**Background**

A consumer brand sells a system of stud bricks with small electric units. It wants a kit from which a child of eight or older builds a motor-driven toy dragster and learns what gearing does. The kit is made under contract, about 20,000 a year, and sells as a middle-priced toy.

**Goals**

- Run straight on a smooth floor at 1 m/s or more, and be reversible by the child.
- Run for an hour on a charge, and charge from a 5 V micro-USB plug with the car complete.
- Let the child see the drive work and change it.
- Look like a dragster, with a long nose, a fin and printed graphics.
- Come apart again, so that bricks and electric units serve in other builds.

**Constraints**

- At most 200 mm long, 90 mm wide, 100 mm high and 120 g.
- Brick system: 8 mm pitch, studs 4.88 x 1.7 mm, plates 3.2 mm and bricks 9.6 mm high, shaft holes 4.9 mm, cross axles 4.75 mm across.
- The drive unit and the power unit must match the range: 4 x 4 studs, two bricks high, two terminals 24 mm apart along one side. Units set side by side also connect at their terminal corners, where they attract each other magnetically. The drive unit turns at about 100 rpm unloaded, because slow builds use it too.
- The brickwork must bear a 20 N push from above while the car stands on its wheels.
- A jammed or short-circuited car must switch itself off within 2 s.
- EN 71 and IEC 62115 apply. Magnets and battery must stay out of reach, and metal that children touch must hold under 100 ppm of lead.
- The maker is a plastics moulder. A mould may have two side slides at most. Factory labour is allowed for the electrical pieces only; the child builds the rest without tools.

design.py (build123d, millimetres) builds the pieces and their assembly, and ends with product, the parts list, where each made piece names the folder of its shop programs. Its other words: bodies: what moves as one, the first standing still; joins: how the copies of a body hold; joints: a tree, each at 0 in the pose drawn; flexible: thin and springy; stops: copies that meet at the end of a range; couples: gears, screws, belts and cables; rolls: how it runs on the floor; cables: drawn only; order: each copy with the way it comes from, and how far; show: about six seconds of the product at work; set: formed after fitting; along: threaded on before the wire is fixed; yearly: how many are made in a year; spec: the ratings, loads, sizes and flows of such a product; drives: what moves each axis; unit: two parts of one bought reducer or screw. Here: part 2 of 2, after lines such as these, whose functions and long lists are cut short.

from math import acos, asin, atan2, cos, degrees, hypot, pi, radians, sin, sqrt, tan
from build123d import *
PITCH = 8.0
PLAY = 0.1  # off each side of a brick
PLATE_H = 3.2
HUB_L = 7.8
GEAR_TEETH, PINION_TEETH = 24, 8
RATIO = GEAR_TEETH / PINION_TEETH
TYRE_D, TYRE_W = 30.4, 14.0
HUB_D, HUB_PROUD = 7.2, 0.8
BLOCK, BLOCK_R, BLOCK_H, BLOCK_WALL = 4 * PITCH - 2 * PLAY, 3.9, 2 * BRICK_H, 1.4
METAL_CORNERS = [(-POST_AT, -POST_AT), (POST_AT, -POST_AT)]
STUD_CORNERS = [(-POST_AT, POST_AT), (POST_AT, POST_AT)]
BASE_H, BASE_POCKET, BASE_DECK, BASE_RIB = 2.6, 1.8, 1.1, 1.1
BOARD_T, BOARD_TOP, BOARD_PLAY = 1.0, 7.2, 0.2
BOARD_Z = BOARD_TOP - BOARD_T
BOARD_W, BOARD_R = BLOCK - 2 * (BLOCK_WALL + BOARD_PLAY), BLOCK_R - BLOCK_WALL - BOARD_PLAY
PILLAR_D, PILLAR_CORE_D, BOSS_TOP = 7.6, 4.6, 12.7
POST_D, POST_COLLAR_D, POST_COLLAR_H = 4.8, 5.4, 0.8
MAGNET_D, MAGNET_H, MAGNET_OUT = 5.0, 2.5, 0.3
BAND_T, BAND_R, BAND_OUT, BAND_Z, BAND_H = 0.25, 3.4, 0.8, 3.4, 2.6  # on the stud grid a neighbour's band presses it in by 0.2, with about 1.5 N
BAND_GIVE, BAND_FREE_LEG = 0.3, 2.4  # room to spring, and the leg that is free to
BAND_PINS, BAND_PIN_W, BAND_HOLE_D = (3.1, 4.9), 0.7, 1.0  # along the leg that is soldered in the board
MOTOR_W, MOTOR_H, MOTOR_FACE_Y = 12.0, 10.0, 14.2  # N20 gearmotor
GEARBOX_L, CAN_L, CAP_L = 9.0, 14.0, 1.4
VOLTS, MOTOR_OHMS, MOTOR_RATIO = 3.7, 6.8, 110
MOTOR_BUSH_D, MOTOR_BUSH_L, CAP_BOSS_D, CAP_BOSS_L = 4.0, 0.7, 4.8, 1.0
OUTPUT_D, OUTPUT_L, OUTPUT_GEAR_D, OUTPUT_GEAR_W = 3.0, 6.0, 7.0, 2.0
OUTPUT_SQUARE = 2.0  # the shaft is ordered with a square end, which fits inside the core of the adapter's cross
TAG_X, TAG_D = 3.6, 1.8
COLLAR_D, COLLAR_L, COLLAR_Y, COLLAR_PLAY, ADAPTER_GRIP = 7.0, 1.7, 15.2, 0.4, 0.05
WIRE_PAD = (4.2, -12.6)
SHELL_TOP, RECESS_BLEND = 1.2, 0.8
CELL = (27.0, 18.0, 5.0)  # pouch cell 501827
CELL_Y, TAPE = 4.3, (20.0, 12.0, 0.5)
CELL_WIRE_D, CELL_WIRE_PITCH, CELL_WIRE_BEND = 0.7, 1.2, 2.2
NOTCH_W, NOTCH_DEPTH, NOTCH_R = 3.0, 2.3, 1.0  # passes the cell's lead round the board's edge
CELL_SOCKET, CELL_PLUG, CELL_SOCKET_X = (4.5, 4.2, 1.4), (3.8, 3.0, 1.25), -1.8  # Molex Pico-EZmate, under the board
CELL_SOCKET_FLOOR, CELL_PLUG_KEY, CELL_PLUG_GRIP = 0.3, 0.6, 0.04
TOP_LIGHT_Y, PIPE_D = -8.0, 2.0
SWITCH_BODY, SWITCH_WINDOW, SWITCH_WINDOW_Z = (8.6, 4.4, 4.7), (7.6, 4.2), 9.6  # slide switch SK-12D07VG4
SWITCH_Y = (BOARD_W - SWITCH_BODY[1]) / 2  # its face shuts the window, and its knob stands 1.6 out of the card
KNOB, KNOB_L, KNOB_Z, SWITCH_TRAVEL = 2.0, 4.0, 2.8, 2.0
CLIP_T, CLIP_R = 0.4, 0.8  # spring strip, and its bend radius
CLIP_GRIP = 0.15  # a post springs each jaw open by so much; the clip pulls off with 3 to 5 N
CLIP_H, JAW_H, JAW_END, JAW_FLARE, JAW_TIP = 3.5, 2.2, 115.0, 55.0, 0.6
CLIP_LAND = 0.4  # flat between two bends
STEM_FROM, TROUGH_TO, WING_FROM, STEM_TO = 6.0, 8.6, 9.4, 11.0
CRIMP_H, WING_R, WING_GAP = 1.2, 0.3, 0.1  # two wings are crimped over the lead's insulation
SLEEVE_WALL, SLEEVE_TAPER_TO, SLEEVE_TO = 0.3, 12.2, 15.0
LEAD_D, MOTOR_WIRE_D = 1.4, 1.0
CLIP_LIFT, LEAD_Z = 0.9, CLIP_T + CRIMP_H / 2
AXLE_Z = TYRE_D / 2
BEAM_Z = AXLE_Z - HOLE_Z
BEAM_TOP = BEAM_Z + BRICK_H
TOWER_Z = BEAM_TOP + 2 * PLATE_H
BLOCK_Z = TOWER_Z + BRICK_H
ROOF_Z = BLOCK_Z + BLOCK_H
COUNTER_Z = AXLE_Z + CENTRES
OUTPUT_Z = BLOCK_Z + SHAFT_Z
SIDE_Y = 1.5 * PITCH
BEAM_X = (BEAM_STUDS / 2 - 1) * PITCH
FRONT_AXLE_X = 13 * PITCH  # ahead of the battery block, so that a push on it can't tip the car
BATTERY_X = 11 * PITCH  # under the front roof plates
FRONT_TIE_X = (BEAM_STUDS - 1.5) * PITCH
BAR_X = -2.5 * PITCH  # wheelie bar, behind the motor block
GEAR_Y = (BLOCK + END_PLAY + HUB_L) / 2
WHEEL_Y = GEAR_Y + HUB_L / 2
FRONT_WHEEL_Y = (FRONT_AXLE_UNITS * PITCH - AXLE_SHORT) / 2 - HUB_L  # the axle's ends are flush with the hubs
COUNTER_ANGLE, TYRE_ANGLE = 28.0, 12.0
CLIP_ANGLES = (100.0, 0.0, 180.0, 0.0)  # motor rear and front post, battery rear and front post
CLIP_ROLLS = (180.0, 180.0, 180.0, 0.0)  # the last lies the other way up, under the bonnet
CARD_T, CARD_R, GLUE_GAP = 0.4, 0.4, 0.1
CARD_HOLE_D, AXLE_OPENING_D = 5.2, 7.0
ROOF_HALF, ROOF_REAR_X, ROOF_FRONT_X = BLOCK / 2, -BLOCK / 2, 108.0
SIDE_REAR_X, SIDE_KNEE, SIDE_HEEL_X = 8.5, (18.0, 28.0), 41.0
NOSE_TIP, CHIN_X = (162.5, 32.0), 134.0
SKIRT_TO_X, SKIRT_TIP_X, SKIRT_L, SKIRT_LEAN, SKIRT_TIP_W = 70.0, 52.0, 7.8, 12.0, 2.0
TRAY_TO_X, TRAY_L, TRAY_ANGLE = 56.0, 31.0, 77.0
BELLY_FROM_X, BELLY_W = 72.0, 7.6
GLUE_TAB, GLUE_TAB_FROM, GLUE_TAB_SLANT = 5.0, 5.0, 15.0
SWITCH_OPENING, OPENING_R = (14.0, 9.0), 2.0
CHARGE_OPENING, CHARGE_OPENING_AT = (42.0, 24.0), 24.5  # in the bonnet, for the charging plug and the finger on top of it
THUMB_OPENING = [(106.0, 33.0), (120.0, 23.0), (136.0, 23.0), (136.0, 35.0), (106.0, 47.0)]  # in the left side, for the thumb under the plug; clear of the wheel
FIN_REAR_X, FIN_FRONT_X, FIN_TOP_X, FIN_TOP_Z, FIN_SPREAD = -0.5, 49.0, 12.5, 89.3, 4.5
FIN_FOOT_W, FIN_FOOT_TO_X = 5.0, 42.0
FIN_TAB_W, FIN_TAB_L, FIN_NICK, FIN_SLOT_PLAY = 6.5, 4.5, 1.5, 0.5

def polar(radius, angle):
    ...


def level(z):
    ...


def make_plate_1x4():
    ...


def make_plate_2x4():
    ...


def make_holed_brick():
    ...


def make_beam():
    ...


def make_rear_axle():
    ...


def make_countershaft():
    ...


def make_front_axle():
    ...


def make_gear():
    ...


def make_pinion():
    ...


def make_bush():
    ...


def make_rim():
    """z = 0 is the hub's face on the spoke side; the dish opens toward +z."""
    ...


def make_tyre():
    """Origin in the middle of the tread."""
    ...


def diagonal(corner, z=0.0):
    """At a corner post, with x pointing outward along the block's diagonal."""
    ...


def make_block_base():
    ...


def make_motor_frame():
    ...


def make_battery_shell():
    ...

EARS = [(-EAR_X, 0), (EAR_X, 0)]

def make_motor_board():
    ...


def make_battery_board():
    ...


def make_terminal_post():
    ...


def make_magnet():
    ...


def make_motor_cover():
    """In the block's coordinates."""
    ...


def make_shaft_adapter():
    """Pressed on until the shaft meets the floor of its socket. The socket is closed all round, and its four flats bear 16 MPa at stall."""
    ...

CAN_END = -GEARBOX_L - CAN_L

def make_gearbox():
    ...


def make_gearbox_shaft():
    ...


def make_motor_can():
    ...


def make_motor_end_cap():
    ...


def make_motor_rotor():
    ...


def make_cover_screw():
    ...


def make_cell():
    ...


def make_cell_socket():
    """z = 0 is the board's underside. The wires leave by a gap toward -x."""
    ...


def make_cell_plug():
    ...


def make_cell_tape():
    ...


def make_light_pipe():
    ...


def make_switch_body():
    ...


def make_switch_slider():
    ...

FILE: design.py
STEM_W = CLIP_LAND + 2 * (CLIP_R + CLIP_T)


def make_clip_sleeve():
    """Heat-shrink tube, tight on a clip's stem and on its lead, in the clip's coordinates."""
    trough, crimp, tail = (CLIP_H / 2, STEM_W, CLIP_H, PLAY), (LEAD_Z, STEM_W, 2 * LEAD_Z, PLAY), (LEAD_Z, LEAD_D, LEAD_D, LEAD_D / 2 - PLAY / 2)
    stations = [(STEM_FROM, *trough), (TROUGH_TO, *trough), (STEM_TO, *crimp), (SLEEVE_TAPER_TO, *tail), (SLEEVE_TO, *tail)]
    with BuildPart() as p:
        for wall, mode in ((SLEEVE_WALL, Mode.ADD), (0, Mode.SUBTRACT)):
            for x, z, width, height, corner in stations:
                with BuildSketch(Plane.YZ.offset(x)):
                    with Locations((0, z)):
                        RectangleRounded(width + 2 * wall, height + 2 * wall, corner + wall)
            loft(ruled=True, mode=mode)
    return p.part


# ---------------------------------------------------------------- folded pieces: strip and card


class Panel:
    """A flat face of a folded piece. Its flanges are (a, b, angle, radius, panel): they stand on the edge from a to b, to the left of it,
    and fold up by a positive angle. A flange's own x runs from a to b, and its y outward from the end of the bend."""

    def __init__(self, outline, flanges=(), holes=(), windows=()):
        self.outline, self.flanges, self.holes, self.windows = outline, flanges, holes, windows


def strip(width, length, *flanges):
    return Panel([(0, 0), (width, 0), (width, length), (0, length)], [((0, length), (width, length), *f) for f in flanges])


def panel_sketch(panel):
    with BuildSketch() as s:
        with BuildLine():
            Polyline(panel.outline, close=True)
        make_face()
        for at, d in panel.holes:
            with Locations(at):
                Circle(d / 2, mode=Mode.SUBTRACT)
        for corners, radius in panel.windows:
            with BuildLine():
                FilletPolyline(corners, radius=radius, close=True)
            make_face(mode=Mode.SUBTRACT)
    return s.sketch


def panels_of(panel, plane, thickness):
    """Walks over a panel and its flanges: each flat face with its plane, and each bend's section with its axis and angle."""
    faces, bends = [(panel_sketch(panel), plane)], []
    for a, b, angle, radius, flange in panel.flanges:
        start, end = plane.from_local_coords(a), plane.from_local_coords(b)
        along, up = (end - start).normalized(), plane.z_dir
        axis = Axis(start + up * (thickness + radius if angle > 0 else -radius), along * (1 if angle > 0 else -1))
        bends.append((Face(Wire.make_polygon([start, end, end + up * thickness, start + up * thickness])), axis, abs(angle)))
        origin = Vector(Vertex(*start).rotate(axis, abs(angle)))
        more = panels_of(flange, Plane(origin, x_dir=along, z_dir=up.rotate(Axis((0, 0, 0), axis.direction), abs(angle))), thickness)
        faces, bends = faces + more[0], bends + more[1]
    return faces, bends


def folded(panel, plane, thickness):
    faces, bends = panels_of(panel, plane, thickness)
    with BuildPart() as p:
        for sketch, place in faces:
            extrude(place * sketch, amount=thickness, dir=place.z_dir)
        for section, axis, angle in bends:
            revolve(section, axis, angle)
    return p.part


def corner_contact():
    """A U that wraps round the block's corner. One leg has two pins through the board; the other is free, so that the band springs.
    x points out along the diagonal, z = 0 is the base's underside."""
    seat, tip, half = BOARD_Z - BAND_Z, BOARD_TOP - PLAY - BAND_Z, BAND_PIN_W / 2
    step, end = BAND_PINS[0] - 3 * half, BAND_PINS[1] + half
    pins = [corner for at in BAND_PINS for corner in ((at - half, seat), (at - half, tip), (at + half, tip), (at + half, seat))]
    leg = [(0, 0), (0, BAND_H), (step, BAND_H), (step, seat), *pins[:-1], (end, 0)]  # along the leg, and up
    fixed = Panel([(BAND_H - up, along) for along, up in leg])
    free = Panel([(0, 0), (0, BAND_H), (-BAND_FREE_LEG, BAND_H), (-BAND_FREE_LEG, 0)], [((0, BAND_H), (0, 0), 180, BAND_R, fixed)])
    return free, Plane((BAND_OUT, BAND_R + BAND_T, BAND_Z), x_dir=(1, 0, 0), z_dir=(0, -1, 0))


def make_corner_contact():
    return folded(*corner_contact(), BAND_T)


def lead_clip(crimped=True):
    """A trough that takes the wire, with two wings for its insulation; the walls run on as two jaws round the post, which stands on the z axis."""
    grip_r, wall_h = POST_D / 2 - CLIP_GRIP, CLIP_H - CLIP_R - CLIP_T
    apart, across = grip_r + CLIP_T + CLIP_R, STEM_W / 2 + CLIP_R  # centre of the bend at a jaw's root
    root_x = sqrt(apart**2 + CLIP_LAND**2 - across**2)
    jaw_from = degrees(atan2(across, root_x) + atan2(CLIP_LAND, apart))
    jaw = strip(JAW_H, CLIP_LAND, (JAW_END - jaw_from, grip_r, strip(JAW_H, CLIP_LAND, (-JAW_FLARE, CLIP_R, strip(JAW_H, JAW_TIP)))))
    root, trough, wing, length = (x - STEM_FROM for x in (root_x, TROUGH_TO, WING_FROM, STEM_TO))
    low, knee, wing_tip = wall_h - JAW_H, CRIMP_H - CLIP_R - WING_R, STEM_W / 2 - CLIP_T - WING_R - WING_GAP / 2
    top = knee + pi / 2 * (WING_R + CLIP_T / 2) + wing_tip
    wings = [(length, knee)] if crimped else [(length, top), (wing, top), (wing, knee)]
    wall = [(0, 0), (length, 0), *wings, (trough, knee), (trough, wall_h), (root, wall_h), (root, low), (0, low)]
    left = Panel(wall, [((root, low), (root, wall_h), jaw_from - 90, CLIP_R, jaw)])
    right = Panel([(length - x, y) for x, y in wall], [((length - root, wall_h), (length - root, low), jaw_from - 90, CLIP_R, jaw)])
    if crimped:
        left.flanges.append(((wing, knee), (length, knee), 90, WING_R, strip(length - wing, wing_tip)))
        right.flanges.append(((0, knee), (length - wing, knee), 90, WING_R, strip(length - wing, wing_tip)))
    y = CLIP_LAND / 2
    floor = [(STEM_FROM, y), (STEM_TO, y), (STEM_TO, -y), (STEM_FROM, -y)]
    return Panel(floor, [(*floor[:2], 90, CLIP_R, left), (*floor[2:], 90, CLIP_R, right)]), Plane.XY


def make_lead_clip():
    return folded(*lead_clip(), CLIP_T)


def box_corners(x, y, size):
    return [(x + i * size[0] / 2, y + j * size[1] / 2) for i, j in ((-1, -1), (1, -1), (1, 1), (-1, 1))]


FIN_RAKE = atan2(FIN_TOP_Z - ROOF_Z, FIN_FRONT_X - FIN_TOP_X)


def fin_half_width(x):
    """Half the fin's outer width where it passes through the roof."""
    return CARD_R + CARD_T + (FIN_FRONT_X - x) * sin(FIN_RAKE) * tan(radians(FIN_SPREAD))


def side_panel(side):
    """side: 1 on the left, -1 on the right. Its corners are given as x and z of the car."""
    top, low = ROOF_Z - CARD_R, BEAM_Z + CARD_R
    along = lambda x, x0, x1: x - x0 if side > 0 else x1 - x
    at = lambda x, z: (along(x, SIDE_REAR_X, ROOF_FRONT_X), top - z)
    edge = lambda x0, x1: (at(x0, low), at(x1, low))[::side]
    outline = [at(SIDE_REAR_X, top), at(ROOF_FRONT_X, top), at(*NOSE_TIP), at(CHIN_X, low), at(SIDE_HEEL_X, low), at(*SIDE_KNEE)]
    studs = [((along(BATTERY_X + (k - 1.5) * PITCH, BELLY_FROM_X, CHIN_X), ROOF_HALF - SIDE_Y), CARD_HOLE_D) for k in range(4)]
    belly = Panel(strip(CHIN_X - BELLY_FROM_X, BELLY_W).outline, holes=studs)
    to_x, length, angle = (TRAY_TO_X, TRAY_L, TRAY_ANGLE) if side > 0 else (SKIRT_TO_X, SKIRT_L, SKIRT_LEAN)  # the undertray reaches across to the skirt's tip
    tip = along(SKIRT_TIP_X, SIDE_HEEL_X, to_x)
    flap = Panel([(0, 0), (to_x - SIDE_HEEL_X, 0), (tip + SKIRT_TIP_W / 2, length), (tip - SKIRT_TIP_W / 2, length)])
    openings = [box_corners(*at(BATTERY_X, BLOCK_Z + SWITCH_WINDOW_Z), SWITCH_OPENING), [at(*corner) for corner in THUMB_OPENING]]
    flanges = [(*edge(BELLY_FROM_X, CHIN_X), -90, CARD_R, belly), (*edge(SIDE_HEEL_X, to_x), -angle, CARD_R, flap)]
    axle_hole = (at(FRONT_AXLE_X, AXLE_Z), AXLE_OPENING_D)
    return Panel(outline, flanges, holes=[axle_hole], windows=[(corners, OPENING_R) for corners in openings if side > 0])


def nose_panel(width, length, slants, flanges=(), windows=()):
    """A panel of the nose, with a glue tab along each edge."""
    start, end = GLUE_TAB_FROM, length - GLUE_TAB_FROM
    tab = lambda a, b: Panel([(0, 0), (end - start, 0), (end - start - b, GLUE_TAB), (a, GLUE_TAB)])
    panel = strip(width, length, *flanges)
    panel.flanges += [((0, start), (0, end), -90, CARD_R, tab(*slants)), ((width, end), (width, start), -90, CARD_R, tab(*slants[::-1]))]
    panel.windows = windows
    return panel


def card_body():
    half = ROOF_HALF - CARD_T - GLUE_GAP  # the nose's tabs lie inside the side panels
    run, drop = NOSE_TIP[0] - ROOF_FRONT_X, ROOF_Z - NOSE_TIP[1]
    back, rise = NOSE_TIP[0] - CHIN_X, NOSE_TIP[1] - BEAM_Z
    slope, undercut, bend = degrees(atan2(drop, run)), degrees(atan2(rise, back)), 3 * (CARD_R + CARD_T)
    chin = nose_panel(2 * half, hypot(back, rise) - bend, (GLUE_TAB, GLUE_TAB))
    opening = box_corners(half, CHARGE_OPENING_AT, CHARGE_OPENING[::-1])
    bonnet = nose_panel(2 * half, hypot(run, drop) - bend, (GLUE_TAB_SLANT, GLUE_TAB), [(slope + undercut - 180, CARD_R, chin)], [(opening, OPENING_R)])
    slot = [(x, side * (fin_half_width(x) + FIN_SLOT_PLAY)) for x, side in ((FIN_REAR_X - FIN_SLOT_PLAY, -1), (FIN_FRONT_X + 2, -1), (FIN_FRONT_X + 2, 1), (FIN_REAR_X - FIN_SLOT_PLAY, 1))]
    roof = Panel(
        [(ROOF_REAR_X, -ROOF_HALF), (ROOF_FRONT_X, -ROOF_HALF), (ROOF_FRONT_X, ROOF_HALF), (ROOF_REAR_X, ROOF_HALF)],
        [
            ((SIDE_REAR_X, ROOF_HALF), (ROOF_FRONT_X, ROOF_HALF), -90, CARD_R, side_panel(1)),
            ((ROOF_FRONT_X, -ROOF_HALF), (SIDE_REAR_X, -ROOF_HALF), -90, CARD_R, side_panel(-1)),
            ((ROOF_FRONT_X, half), (ROOF_FRONT_X, -half), -slope, CARD_R, bonnet),
        ],
        holes=[((x + block_x, y), CARD_HOLE_D) for block_x in (0, BATTERY_X) for x, y in METAL_CORNERS + STUD_CORNERS],
        windows=[(slot, FIN_SLOT_PLAY)],
    )
    return roof, level(ROOF_Z)


def make_card_body():
    """In the car's coordinates."""
    return folded(*card_body(), CARD_T)


def fin():
    """One card folded along its leading edge. Its feet are glued under the roof, and a tab folds in at its top."""
    spread, rake = radians(FIN_SPREAD), FIN_RAKE
    up_edge, inward = Vector(-cos(rake), 0, sin(rake)), Vector(-sin(rake), 0, -cos(rake))
    aft = inward * cos(spread) + Vector(0, -sin(spread), 0)  # in the right cheek, square to the fold
    normal = inward * sin(spread) + Vector(0, cos(spread), 0)
    origin = Vector(FIN_FRONT_X, 0, ROOF_Z) - normal * (CARD_R + CARD_T)
    tilt = degrees(asin(-normal.Z))

    def at(x, z):
        """A point of the cheek's outer face, along the fold and aft of it."""
        dx, dz, det = x - origin.X, z - origin.Z, up_edge.X * aft.Z - up_edge.Z * aft.X
        return (dx * aft.Z - dz * aft.X) / det, (up_edge.X * dz - up_edge.Z * dx) / det

    foot_z, tab_z = ROOF_Z + CARD_R * (1 - sin(radians(tilt))), FIN_TOP_Z - CARD_R - CARD_T
    fold = [((z - origin.Z) / up_edge.Z, 0) for z in (foot_z, tab_z - FIN_NICK)]
    heel, toe, peak, tab_end = at(FIN_REAR_X, foot_z), at(FIN_FOOT_TO_X, foot_z), at(FIN_REAR_X, tab_z), at(FIN_REAR_X + FIN_TAB_W, tab_z)
    foot_l, tab_l = hypot(toe[0] - heel[0], toe[1] - heel[1]), hypot(tab_end[0] - peak[0], tab_end[1] - peak[1])
    foot = Panel([(0, 0), (foot_l, 0), (foot_l - FIN_FOOT_W, FIN_FOOT_W), (FIN_FOOT_W, FIN_FOOT_W)])
    tab = Panel([(0, 0), (tab_l, 0), (tab_l - FIN_TAB_L / 2, FIN_TAB_L), (FIN_TAB_L / 2, FIN_TAB_L)])
    in_left = lambda p: (p[0] - fold[0][0], p[1])
    in_right = lambda p: (p[0], -p[1])
    cheek = [*fold, at(FIN_TOP_X - FIN_NICK, tab_z), peak, heel]
    left = Panel([in_left(p) for p in cheek], [(in_left(toe), in_left(heel), tilt - 90, CARD_R, foot)])
    right = Panel(
        [in_right(p) for p in cheek],
        [(*fold, 180 - 2 * FIN_SPREAD, CARD_R, left), (in_right(heel), in_right(toe), tilt - 90, CARD_R, foot), (in_right(tab_end), in_right(peak), 180, CARD_R, tab)],
    )
    return right, Plane(origin, x_dir=up_edge, z_dir=normal)


def make_fin():
    """In the car's coordinates."""
    return folded(*fin(), CARD_T)


# ---------------------------------------------------------------- places


def on_shaft(x, y, z, angle=0.0, side=-1):
    """A piece with its z along a shaft, toward that side of the car, turned anticlockwise by angle as seen from the right."""
    return Plane((x, y, z), x_dir=(cos(radians(angle)), 0, sin(radians(angle))), z_dir=(0, side, 0)).location


# Each pinion has a gap where its gear has a tooth.
REAR_ANGLE = 90 - RATIO * (COUNTER_ANGLE + 180 / GEAR_TEETH - 30) - 3 * 180 / PINION_TEETH
OUTPUT_ANGLE = (90 - COUNTER_ANGLE - 180 / PINION_TEETH) / RATIO - 180 / GEAR_TEETH
MOTOR_BLOCK, BATTERY_BLOCK = Pos(0, 0, BLOCK_Z), Pos(BATTERY_X, 0, BLOCK_Z)
BLOCKS = (MOTOR_BLOCK, BATTERY_BLOCK)
POSTS = [block * Pos(*corner) for block in BLOCKS for corner in METAL_CORNERS]
CLIPS = [post * Pos(0, 0, BOSS_TOP + CLIP_LIFT + CLIP_H / 2) * Rot(0, 0, angle) * Rot(roll, 0, 0) * Pos(0, 0, -CLIP_H / 2) for post, angle, roll in zip(POSTS, CLIP_ANGLES, CLIP_ROLLS)]
GEARMOTOR = on_shaft(0, MOTOR_FACE_Y, OUTPUT_Z, 0, 1)
WHEELS = [on_shaft(0, -WHEEL_Y, AXLE_Z, REAR_ANGLE), on_shaft(0, WHEEL_Y, AXLE_Z, REAR_ANGLE, 1), on_shaft(FRONT_AXLE_X, -FRONT_WHEEL_Y, AXLE_Z), on_shaft(FRONT_AXLE_X, FRONT_WHEEL_Y, AXLE_Z, 0, 1)]
SWITCH = BATTERY_BLOCK * Pos(0, SWITCH_Y, BOARD_TOP)
ACROSS = Rot(0, 0, 90)
SIDES = (-SIDE_Y, SIDE_Y)

if __name__ == "__main__":
    plate_1x4, plate_2x4, brick, beam = make_plate_1x4(), make_plate_2x4(), make_holed_brick(), make_beam()
    gear, pinion, bush, rim, tyre = make_gear(), make_pinion(), make_bush(), make_rim(), make_tyre()
    base, post, contact, magnet = make_block_base(), make_terminal_post(), make_corner_contact(), make_magnet()
    screw, clip, sleeve = make_cover_screw(), make_lead_clip(), make_clip_sleeve()
    assembly = Compound(children=[
        *[Pos(BEAM_X, y, BEAM_Z) * beam for y in SIDES],  # Beam
        Pos(0, 0, BEAM_Z - PLATE_H) * ACROSS * plate_2x4,  # Tie plate-1
        Pos(FRONT_TIE_X, 0, BEAM_TOP) * ACROSS * plate_1x4,  # Black plate-1
        *[Pos(x, y, BEAM_TOP) * plate_1x4 for x in (-PITCH, BATTERY_X, 3 * PITCH) for y in SIDES],  # Black plate
        *[Pos(BAR_X, 0, BEAM_Z - k * PLATE_H) * ACROSS * plate_1x4 for k in (1, 2)],  # Black plate
        *[Pos(x, 0, BEAM_TOP + PLATE_H) * ACROSS * plate_2x4 for x in (-PITCH, PITCH)],  # Deck plate
        *[Pos(BATTERY_X, y, BEAM_TOP + PLATE_H) * plate_1x4 for y in SIDES],  # Grey plate
        *[Pos(x, y, ROOF_Z + CARD_T) * plate_1x4 for x in (0, BATTERY_X) for y in SIDES],  # Grey plate
        *[Pos(BATTERY_X, y, BEAM_Z - CARD_T - PLATE_H) * plate_1x4 for y in SIDES],  # Grey plate
        *[Pos(x, y, TOWER_Z) * brick for x in (0, BATTERY_X) for y in SIDES],  # Holed brick
        Pos(BAR_X, 0, BEAM_Z) * ACROSS * brick,  # Holed brick-5
        on_shaft(0, COLLAR_Y + COLLAR_L + HUB_L / 2, OUTPUT_Z, OUTPUT_ANGLE, 1) * gear,  # Gear-1
        on_shaft(0, -GEAR_Y, COUNTER_Z, COUNTER_ANGLE) * gear,  # Gear-2
        on_shaft(0, GEAR_Y, COUNTER_Z, COUNTER_ANGLE) * pinion,  # Pinion-1
        on_shaft(0, -GEAR_Y, AXLE_Z, REAR_ANGLE) * pinion,  # Pinion-2
        on_shaft(0, 0, COUNTER_Z, COUNTER_ANGLE) * make_countershaft(),  # Countershaft-1
        on_shaft(0, 0, AXLE_Z, REAR_ANGLE) * make_rear_axle(),  # Rear axle-1
        on_shaft(FRONT_AXLE_X, 0, AXLE_Z) * make_front_axle(),  # Front axle-1
        on_shaft(0, GEAR_Y, AXLE_Z, REAR_ANGLE) * bush,  # Bush-1
        *[on_shaft(FRONT_AXLE_X, side * (HUB_L / 2 + PLAY), AXLE_Z) * bush for side in (-1, 1)],  # Bush
        *[wheel * rim for wheel in WHEELS],  # Rim
        *[wheel * Pos(0, 0, HUB_PROUD + TYRE_W / 2) * Rot(0, 0, TYRE_ANGLE) * tyre for wheel in WHEELS],  # Tyre
        *[block * base for block in BLOCKS],  # Block base
        *[place * Pos(0, 0, BOARD_TOP) * post for place in POSTS],  # Terminal post
        *[block * diagonal(corner) * contact for block in BLOCKS for corner in METAL_CORNERS],  # Corner contact
        *[block * diagonal(corner, BASE_POCKET + BASE_DECK) * Pos(MAGNET_OUT, 0) * magnet for block in BLOCKS for corner in METAL_CORNERS],  # Magnet
        MOTOR_BLOCK * make_motor_frame(),  # Motor frame-1
        MOTOR_BLOCK * Pos(0, 0, BOARD_Z) * make_motor_board(),  # Motor board-1
        MOTOR_BLOCK * make_motor_cover(),  # Motor cover-1
        *[MOTOR_BLOCK * Pos(*at, BOARD_Z) * Rot(180, 0, 0) * screw for at in EARS],  # Cover screw
        GEARMOTOR * make_gearbox(),  # Gearbox-1
        GEARMOTOR * make_motor_can(),  # Motor can-1
        GEARMOTOR * make_motor_end_cap(),  # Motor end cap-1
        GEARMOTOR * make_motor_rotor(),  # Motor rotor-1
        on_shaft(0, MOTOR_FACE_Y, OUTPUT_Z, OUTPUT_ANGLE, 1) * make_gearbox_shaft(),  # Gearbox shaft-1
        on_shaft(0, COLLAR_Y, OUTPUT_Z, OUTPUT_ANGLE, 1) * make_shaft_adapter(),  # Shaft adapter-1
        BATTERY_BLOCK * make_battery_shell(),  # Battery shell-1
        BATTERY_BLOCK * Pos(0, 0, BOARD_Z) * make_battery_board(),  # Battery board-1
        BATTERY_BLOCK * Pos(0, CELL_Y, BLOCK_H - SHELL_TOP) * make_cell_tape(),  # Cell tape-1
        BATTERY_BLOCK * Pos(0, CELL_Y, BLOCK_H - SHELL_TOP - TAPE[2]) * make_cell(),  # Battery cell-1
        BATTERY_BLOCK * Pos(CELL_SOCKET_X, 0, BOARD_Z) * make_cell_socket(),  # Cell socket-1
        BATTERY_BLOCK * Pos(CELL_SOCKET_X, 0, BOARD_Z - CELL_SOCKET_FLOOR) * make_cell_plug(),  # Cell plug-1
        BATTERY_BLOCK * Pos(0, TOP_LIGHT_Y, BLOCK_H) * make_light_pipe(),  # Light pipe-1
        SWITCH * make_switch_body(),  # Slide switch-1
        SWITCH * Pos(SWITCH_TRAVEL / 2, 0, KNOB_Z) * make_switch_slider(),  # Switch slider-1
        *[place * clip for place in CLIPS],  # Lead clip
        *[place * sleeve for place in CLIPS],  # Clip sleeve
        Location() * make_card_body(),  # Card body-1
        Location() * make_fin(),  # Fin-1
    ])


# ---------------------------------------------------------------- the product


def moulded(folder, material, colour):
    return {"folder": folder, "material": material, "finish": colour if colour == "clear" else f"{colour} plastic"}


def copies(piece, *numbers):
    return [f"{piece}-{n}" for n in numbers]


def joined(how, *pairs):
    return [[a, b, how] for a, others in pairs for b in others]


def put(names, way, travel):
    return {"put": names, "from": way, "travel": travel}


def hinge(name, at):
    return {"name": name, "type": "hinge", "on": "chassis", "moves": name, "at": at, "axis": [0, 1, 0]}


def way_of(clip_number, sign=1):
    return [sign * v for v in polar(1, CLIP_ANGLES[clip_number - 1])] + [0]


def lead(first, bends, last):
    """Its stripped ends are soldered in the clips' troughs; the crimped wings and the sleeves grip its insulation and take the pull."""
    run = [STEM_FROM + 1, SLEEVE_TAPER_TO, SLEEVE_TO]
    ends = [[["chassis", list((CLIPS[n - 1] * Pos(x, 0, LEAD_Z)).position), way_of(n, sign)] for x in run[::sign]] for n, sign in ((first, 1), (last, -1))]
    return {"d": LEAD_D, "finish": "#f5a01e plastic", "through": ends[0] + [["chassis", *bend] for bend in bends] + ends[1]}


def motor_wire(side, colour):
    tag_y, (pad_x, pad_y) = MOTOR_FACE_Y + CAN_END - CAP_L - CAP_BOSS_L, WIRE_PAD
    points = [((side * TAG_X, tag_y, OUTPUT_Z), (0, -1, -0.6)), ((side * 1.4, pad_y, OUTPUT_Z - 2.8), (0, 0, -1)), ((side * pad_x, pad_y, BLOCK_Z + BOARD_TOP), (side, 0, -0.6))]
    return {"d": MOTOR_WIRE_D, "finish": f"{colour} plastic", "through": [["chassis", *point] for point in points]}


def cell_wire(side, colour):
    """From the cell's end down through the board's notch, and back under the board to the plug."""
    x, y, z = BATTERY_X - (BOARD_W - NOTCH_DEPTH) / 2, side * CELL_WIRE_PITCH / 2, BLOCK_Z + BOARD_Z - CELL_SOCKET_FLOOR - CELL_PLUG[2] / 2
    points = [
        ((x, y, ROOF_Z - SHELL_TOP - TAPE[2] - CELL[2]), (0, 0, -1)), ((x, y, z + CELL_WIRE_BEND), (0, 0, -1)),
        ((x + CELL_WIRE_BEND, y, z), (1, 0, 0)), ((BATTERY_X + CELL_SOCKET_X - CELL_PLUG[0] / 2, y, z), (1, 0, 0)),
    ]
    return {"d": CELL_WIRE_D, "finish": f"{colour} plastic", "through": [["chassis", *point] for point in points]}


UP, DOWN, LEFT, RIGHT, REAR = [0, 0, 1], [0, 0, -1], [0, 1, 0], [0, -1, 0], [-1, 0, 0]
BLACK, DARK_GREY, LIGHT_GREY, GEAR_GREY, MAGENTA = "#141417", "#565d6e", "#a3abc0", "#5f6c82", "#e8148f"
N20 = f"N20 DC motor 3.7 V with gearbox {MOTOR_RATIO}:1, 100 rpm, 0.55 A at stall, shaft {OUTPUT_D:g} x {OUTPUT_L:g} with a {OUTPUT_SQUARE:g} mm square end"
SLIDE_SWITCH = "slide switch SK-12D07VG4, SPDT 0.5 A"

product = {
    "name": "Toy dragster, brick construction kit",
    "yearly": 20000,
    "pieces": {
        "Beam": moulded("beam", "ABS", BLACK),
        "Black plate": moulded("plate_1x4", "ABS", BLACK),
        "Grey plate": moulded("plate_1x4", "ABS", DARK_GREY),
        "Deck plate": moulded("plate_2x4", "ABS", DARK_GREY),
        "Tie plate": moulded("plate_2x4", "ABS", BLACK),
        "Holed brick": moulded("holed_brick", "ABS", LIGHT_GREY),
        "Gear": moulded("gear", "acetal (POM)", GEAR_GREY),
        "Pinion": moulded("pinion", "acetal (POM)", GEAR_GREY),
        "Countershaft": moulded("countershaft", "acetal (POM)", BLACK),
        "Rear axle": moulded("rear_axle", "acetal (POM)", LIGHT_GREY),
        "Front axle": moulded("front_axle", "acetal (POM)", BLACK),
        "Bush": moulded("bush", "ABS", DARK_GREY),
        "Rim": moulded("rim", "ABS", GEAR_GREY),
        "Tyre": {"folder": "tyre", "material": "TPE", "finish": "black rubber"},
        "Block base": moulded("block_base", "PC", "clear"),
        "Motor frame": moulded("motor_frame", "ABS", MAGENTA),
        "Motor cover": moulded("motor_cover", "PC", "clear"),
        "Shaft adapter": moulded("shaft_adapter", "PA6", "clear"),
        "Battery shell": moulded("battery_shell", "ABS", "#0b9bdc"),
        "Terminal post": {"folder": "terminal_post", "material": "brass C260", "finish": "nickel"},  # lead-free: the bar is certified under 90 ppm, as children handle the posts
        "Corner contact": {"folder": "corner_contact", "material": "phosphor bronze", "finish": "nickel"},  # strip certified under 90 ppm of lead, as for the lead clips
        "Lead clip": {"folder": "lead_clip", "material": "phosphor bronze", "finish": "nickel", "flexible": True, "set": True},
        "Motor board": {"folder": "motor_board", "material": "FR4", "finish": "white plastic"},  # white solder mask
        "Battery board": {"folder": "battery_board", "material": "FR4", "finish": "white plastic"},  # white solder mask
        "Card body": {"folder": "card_body", "material": "card", "finish": "#f2149e plastic", "inside": "white plastic", "flexible": True},  # printed and laminated
        "Fin": {"folder": "fin", "material": "card", "finish": "#b80d5e plastic", "inside": "white plastic", "flexible": True},  # printed and laminated
        "Motor can": {"bought": N20, "material": "steel", "finish": "zinc steel", "grams": 3.6},
        "Motor end cap": {"bought": N20, "material": "PA6", "finish": "black plastic", "grams": 0.4},
        "Motor rotor": {"bought": N20, "material": "steel", "finish": "steel", "grams": 1.6},
        "Gearbox": {"bought": N20, "material": "brass", "finish": "brass", "grams": 3.2},
        "Gearbox shaft": {"bought": N20, "material": "steel", "finish": "steel", "grams": 1.0},
        "Cover screw": {"bought": "TAPPING 2x6"},
        "Magnet": {"bought": "neodymium disc magnet 5 x 2.5, N45, magnetised across its diameter, nickel-plated", "finish": "nickel", "grams": 0.37},
        "Battery cell": {"bought": "lithium-polymer pouch cell 501827, 3.7 V 0.2 Ah, with leads crimped into their plug", "finish": "aluminium", "grams": 4.6},
        "Cell plug": {"bought": "keyed plug Molex Pico-EZmate 78172-0002, 2 poles, 2 A", "material": "PA6", "finish": "black plastic", "grams": 0.02},
        "Cell socket": {"bought": "socket Molex Pico-EZmate 78171-0002, 2 poles, 2 A", "material": "PA6", "finish": "black plastic", "grams": 0.03},
        "Cell tape": {"bought": "double-sided foam tape 20 x 12 x 0.5", "material": "foam", "finish": "white foam", "grams": 0.05},
        "Light pipe": {"bought": "flanged light pipe 2 x 10.4", "material": "PC", "finish": "clear", "grams": 0.04},
        "Slide switch": {"bought": SLIDE_SWITCH, "finish": "nickel", "grams": 0.4},
        "Switch slider": {"bought": SLIDE_SWITCH, "finish": "black plastic", "grams": 0.05},
        "Clip sleeve": {"bought": "heat-shrink sleeve 4/1 x 9, polyolefin", "material": "LDPE", "finish": "clear", "grams": 0.04},
    },
    "bodies": {
        "chassis": ["Beam-1", "Beam-2"],
        "motor rotor": ["Motor rotor-1"],
        "motor output": ["Gearbox shaft-1", "Shaft adapter-1", "Gear-1"],
        "countershaft": ["Countershaft-1", "Pinion-1", "Gear-2"],
        "rear axle": ["Rear axle-1", "Pinion-2", "Bush-1", *copies("Rim", 1, 2), *copies("Tyre", 1, 2)],
        "front axle": ["Front axle-1", *copies("Bush", 2, 3), *copies("Rim", 3, 4), *copies("Tyre", 3, 4)],
        "power switch": ["Switch slider-1"],
    },
    "joins": [
        *joined(  # studs in their sockets
            "press",
            ("Beam-1", ["Tie plate-1", *copies("Black plate", 1, 2, 4, 6), "Grey plate-7"]),
            ("Beam-2", ["Tie plate-1", *copies("Black plate", 1, 3, 5, 7), "Grey plate-8"]),
            *[(deck, [*copies("Black plate", 2, 3), *copies("Holed brick", 1, 2)]) for deck in copies("Deck plate", 1, 2)],
            ("Deck plate-2", copies("Black plate", 6, 7)),
            ("Holed brick-5", copies("Black plate", 2, 3, 8)),  # wheelie bar
            ("Black plate-8", ["Black plate-9"]),
            ("Grey plate-1", ["Black plate-4", "Holed brick-3"]),
            ("Grey plate-2", ["Black plate-5", "Holed brick-4"]),
            ("Block base-1", copies("Holed brick", 1, 2)),
            ("Block base-2", copies("Holed brick", 3, 4)),
            ("Grey plate-3", copies("Terminal post", 1, 2)),
            ("Grey plate-4", ["Motor frame-1"]),
            ("Grey plate-5", copies("Terminal post", 3, 4)),
            ("Grey plate-6", ["Battery shell-1"]),
        ),
        *joined(  # crosses in their holes, tyres on their rims
            "press",
            ("Shaft adapter-1", ["Gearbox shaft-1", "Gear-1"]),
            ("Countershaft-1", ["Pinion-1", "Gear-2"]),
            ("Rear axle-1", ["Pinion-2", "Bush-1", "Rim-1", "Rim-2"]),
            ("Front axle-1", [*copies("Bush", 2, 3), *copies("Rim", 3, 4)]),
            *[(f"Rim-{n}", [f"Tyre-{n}"]) for n in (1, 2, 3, 4)],
        ),
        *joined("press", ("Motor frame-1", copies("Terminal post", 1, 2)), ("Battery shell-1", [*copies("Terminal post", 3, 4), "Light pipe-1"]), ("Cell socket-1", ["Cell plug-1"])),
        *joined(
            "solder",
            ("Motor board-1", [*copies("Terminal post", 1, 2), *copies("Corner contact", 1, 2)]),
            ("Battery board-1", [*copies("Terminal post", 3, 4), *copies("Corner contact", 3, 4), "Slide switch-1", "Cell socket-1"]),
        ),
        *joined(
            "glue",
            ("Block base-1", ["Motor frame-1", *copies("Magnet", 1, 2)]),  # the blocks are closed for good
            ("Block base-2", ["Battery shell-1", *copies("Magnet", 3, 4)]),
            ("Cell tape-1", ["Battery shell-1", "Battery cell-1"]),
            ("Card body-1", ["Fin-1"]),  # the nose's own tabs are also glued to the side panels
        ),
        *[[f"Lead clip-{n}", f"Terminal post-{n}", "clamp"] for n in (1, 2, 3, 4)],
        *[[f"Lead clip-{n}", f"Clip sleeve-{n}", "crimp"] for n in (1, 2, 3, 4)],  # shrunk on by heat
    ],
    "joints": [
        hinge("motor output", [0, MOTOR_FACE_Y, OUTPUT_Z]),
        hinge("motor rotor", [0, 0, OUTPUT_Z]),
        hinge("countershaft", [0, 0, COUNTER_Z]),
        hinge("rear axle", [0, 0, AXLE_Z]),
        hinge("front axle", [FRONT_AXLE_X, 0, AXLE_Z]),
        {"name": "power switch", "type": "slide", "on": "chassis", "moves": "power switch", "at": [BATTERY_X, SWITCH_Y, BLOCK_Z + BOARD_TOP + KNOB_Z], "axis": REAR, "range": [0, SWITCH_TRAVEL]},
    ],
    "stops": [{"joint": "power switch", "at": at, "between": ["Switch slider-1", "Slide switch-1"]} for at in (0, SWITCH_TRAVEL)],
    "couples": [
        {"follows": "motor rotor", "drive": "motor output", "ratio": MOTOR_RATIO, "between": ["Motor rotor-1", "Gearbox shaft-1"], "unit": True},
        {"follows": "countershaft", "drive": "motor output", "ratio": -RATIO, "between": ["Pinion-1", "Gear-1"]},
        {"follows": "rear axle", "drive": "countershaft", "ratio": -RATIO, "between": ["Pinion-2", "Gear-2"]},
    ],
    "drives": [{"joint": "motor output", "by": ["Motor can-1", "Motor rotor-1"], "rated": 0.027, "peak": 0.082, "speed": 600, "brake": False}],
    "rolls": {"along": [1, 0, 0], "wheels": [["rear axle", "Tyre-1"], ["rear axle", "Tyre-2"], ["front axle", "Tyre-3"], ["front axle", "Tyre-4"]], "driven_by": "rear axle"},

    # Supply rails
    #   VBAT  3.7 V, 0.55 A at stall: pouch cell, by its red and black wires and their keyed plug, to the battery board's protection
    #   VBUS  5 V, 0.1 A: micro-USB socket to the charger
    #   VSW   3.7 V, 3 mA: VBAT through a resettable fuse and the slide switch to the cut-out's chips; without it the 4 A MOSFET is off
    #   OUT   3.7 V, 0.21 A at rated load, 0.55 A at stall: VBAT through the fuse and that MOSFET to the plus post, and back through a shunt
    # The cut-out opens at once on a short circuit. Over 0.3 A it opens with a delay, within 1 s of a stall, and stays open until the switch has been off.
    # While it is open the top light is a steady red
    # Motor: the long lead joins the plus post to the motor block's rear post, the short one the minus post to its front post;
    # the motor board carries both on to the yellow and the red wire. There is no brake, encoder or sensor; the slide switch is the stop.
    "cables": [
        lead(
            1,
            [
                ((-12.2, 6.0, 50.0), (1, 0.1, -0.5)), ((-9.4, 3.0, 48.6), (0.1, -1, 0)), ((-8.0, -6.0, 50.8), (0.2, -1, 0.4)),
                ((-3.0, -11.2, 52.6), (1, -0.2, 0)), ((3.0, -11.2, 52.6), (1, 0.2, 0)), ((9.0, -7.0, 52.0), (1, 0.5, -0.2)),
                ((24.0, -3.0, 49.0), (1, 0.1, -0.3)), ((66.0, -3.0, 33.9), (1, 0, 0)), ((104.0, -4.0, 33.9), (1, -0.1, 0)),
                ((113.0, -6.5, 34.4), (1, -0.4, 0.2)), ((120.4, -11.0, 43.0), (0, -0.2, 1)),  # along the right side, clear of the charging plug
            ],
            4,
        ),
        lead(  # a loop of slack lets it reach the motor's other post, to reverse the car
            2,
            [
                ((44.0, -9.4, 48.0), (1, 0.1, -0.4)), ((56.0, -9.0, 37.0), (0, 0, -1)), ((44.0, -11.0, 25.0), (-1, -0.2, 0)),
                ((32.0, -13.4, 37.0), (0, -0.1, 1)), ((44.0, -13.6, 48.0), (1, 0, 0.4)),
            ],
            3,
        ),
        motor_wire(-1, "#e8c81e"),
        motor_wire(1, "#d01424"),
        cell_wire(-1, "#d01424"),
        cell_wire(1, "black"),
    ],
    "order": [
        {"group": "motor board", "steps": [{"put": ["Motor board-1"]}, put(copies("Corner contact", 1, 2), DOWN, 10), put(copies("Terminal post", 1, 2), UP, 10)]},  # soldered in a jig on the stud grid
        {"group": "gearmotor", "steps": [{"put": ["Gearbox-1", "Gearbox shaft-1", "Motor can-1", "Motor rotor-1", "Motor end cap-1"]}, put(["Shaft adapter-1"], LEFT, 12)]},
        {"group": "motor base", "steps": [{"put": ["Block base-1"]}, put(copies("Magnet", 1, 2), UP, 10)]},
        {"group": "motor block", "steps": [
            {"put": ["Motor frame-1"]},
            put(["@motor board"], DOWN, 25),  # the press bears on the posts' feet
            put(["@gearmotor"], UP, 20),
            put(["Motor cover-1"], UP, 20),
            put(copies("Cover screw", 1, 2), DOWN, 12),
            put(["@motor base"], DOWN, 12),
            put(["Gear-1"], LEFT, 12),  # by the child, once the block is closed
        ]},
        {"group": "battery board", "steps": [
            {"put": ["Battery board-1"]},
            put(["Cell socket-1"], DOWN, 5),
            put(copies("Corner contact", 3, 4), DOWN, 10),
            put(copies("Terminal post", 3, 4), UP, 10),  # soldered in the same jig
        ]},
        {"group": "battery base", "steps": [{"put": ["Block base-2"]}, put(copies("Magnet", 3, 4), UP, 10)]},
        {"group": "battery block", "steps": [
            {"put": ["Battery shell-1"]},
            put(["Cell tape-1"], DOWN, 20),
            put(["Battery cell-1", "Light pipe-1"], DOWN, 20),  # the cell's lead hangs out of the shell's mouth
            {"put": ["Slide switch-1", "Switch slider-1"], "path": [[0, -KNOB_L - 1, 0], [0, 0, -15]]},  # onto its ribs, knob through the window
            put(["@battery board"], DOWN, 25),  # its notch passes the lead; the switch's pins are then soldered from below
            put(["Cell plug-1"], DOWN, 5),  # only now is the board live
            put(["@battery base"], DOWN, 12),
        ]},
        *[{"group": f"wheel {n}", "steps": [{"put": [f"Rim-{n}"]}, put([f"Tyre-{n}"], LEFT, 20)]} for n in (1, 2, 3, 4)],
        *[{"group": f"clip {n}", "steps": [{"put": [f"Lead clip-{n}"]}, put([f"Clip sleeve-{n}"], way_of(n), 10)]} for n in (1, 2, 3, 4)],
        {"group": "body", "steps": [{"put": ["Card body-1"]}, {"put": ["Fin-1"], "path": [[0, 0, -37], [-70, 0, 0]]}]},
        {"put": ["Beam-1"]},
        put(["Front axle-1"], RIGHT, 60),
        put(["Bush-2"], LEFT, 40),
        put(["Bush-3"], LEFT, 40),
        put(["Beam-2"], LEFT, 20),
        put(["Tie plate-1"], DOWN, 10),
        put(copies("Black plate", 1, 2, 3, 4, 5), UP, 10),
        put(copies("Black plate", 6, 7), UP, 10),
        put(["Deck plate-1", *copies("Grey plate", 1, 2)], UP, 10),
        put(["Deck plate-2"], UP, 10),
        put(copies("Holed brick", 1, 2, 3, 4), UP, 10),
        put(["Holed brick-5"], DOWN, 10),  # the wheelie bar
        put(["Black plate-8"], DOWN, 10),
        put(["Black plate-9"], DOWN, 10),
        put(["Rear axle-1", "Countershaft-1"], RIGHT, 60),
        put(["Bush-1", "Pinion-1"], LEFT, 25),
        put(["Pinion-2"], RIGHT, 25),
        put(["Gear-2"], RIGHT, 25),
        put(["@wheel 1"], RIGHT, 20),
        put(["@wheel 2"], LEFT, 20),
        put(["@motor block"], UP, 20),
        put(["@battery block"], UP, 20),
        *[put([f"@clip {n}"], way_of(n), 6) for n in (1, 2, 3, 4)],
        put(["@body"], UP, 60),  # its sides are folded down over the knob, and its lower flaps under, once it is on
        put(copies("Grey plate", 3, 4, 5, 6), UP, 10),
        put(copies("Grey plate", 7, 8), DOWN, 10),
        put(["@wheel 3"], RIGHT, 20),  # outside the card, whose sides slip over the axle first
        put(["@wheel 4"], LEFT, 20),
    ],
    "show": [
        {"move": {"power switch": SWITCH_TRAVEL}, "seconds": 0.6},
        {"light": True, "seconds": 0.4},
        {"move": {"motor output": 200}, "seconds": 4.4, "steady": True},
        {"move": {"power switch": 0}, "seconds": 0.6},
    ],
    "spec": {"size": [186, 77, 89], "grams": 113, "volts": 3.7, "watts": 0.7, "run_hours": 1, "use": "toy"},
}
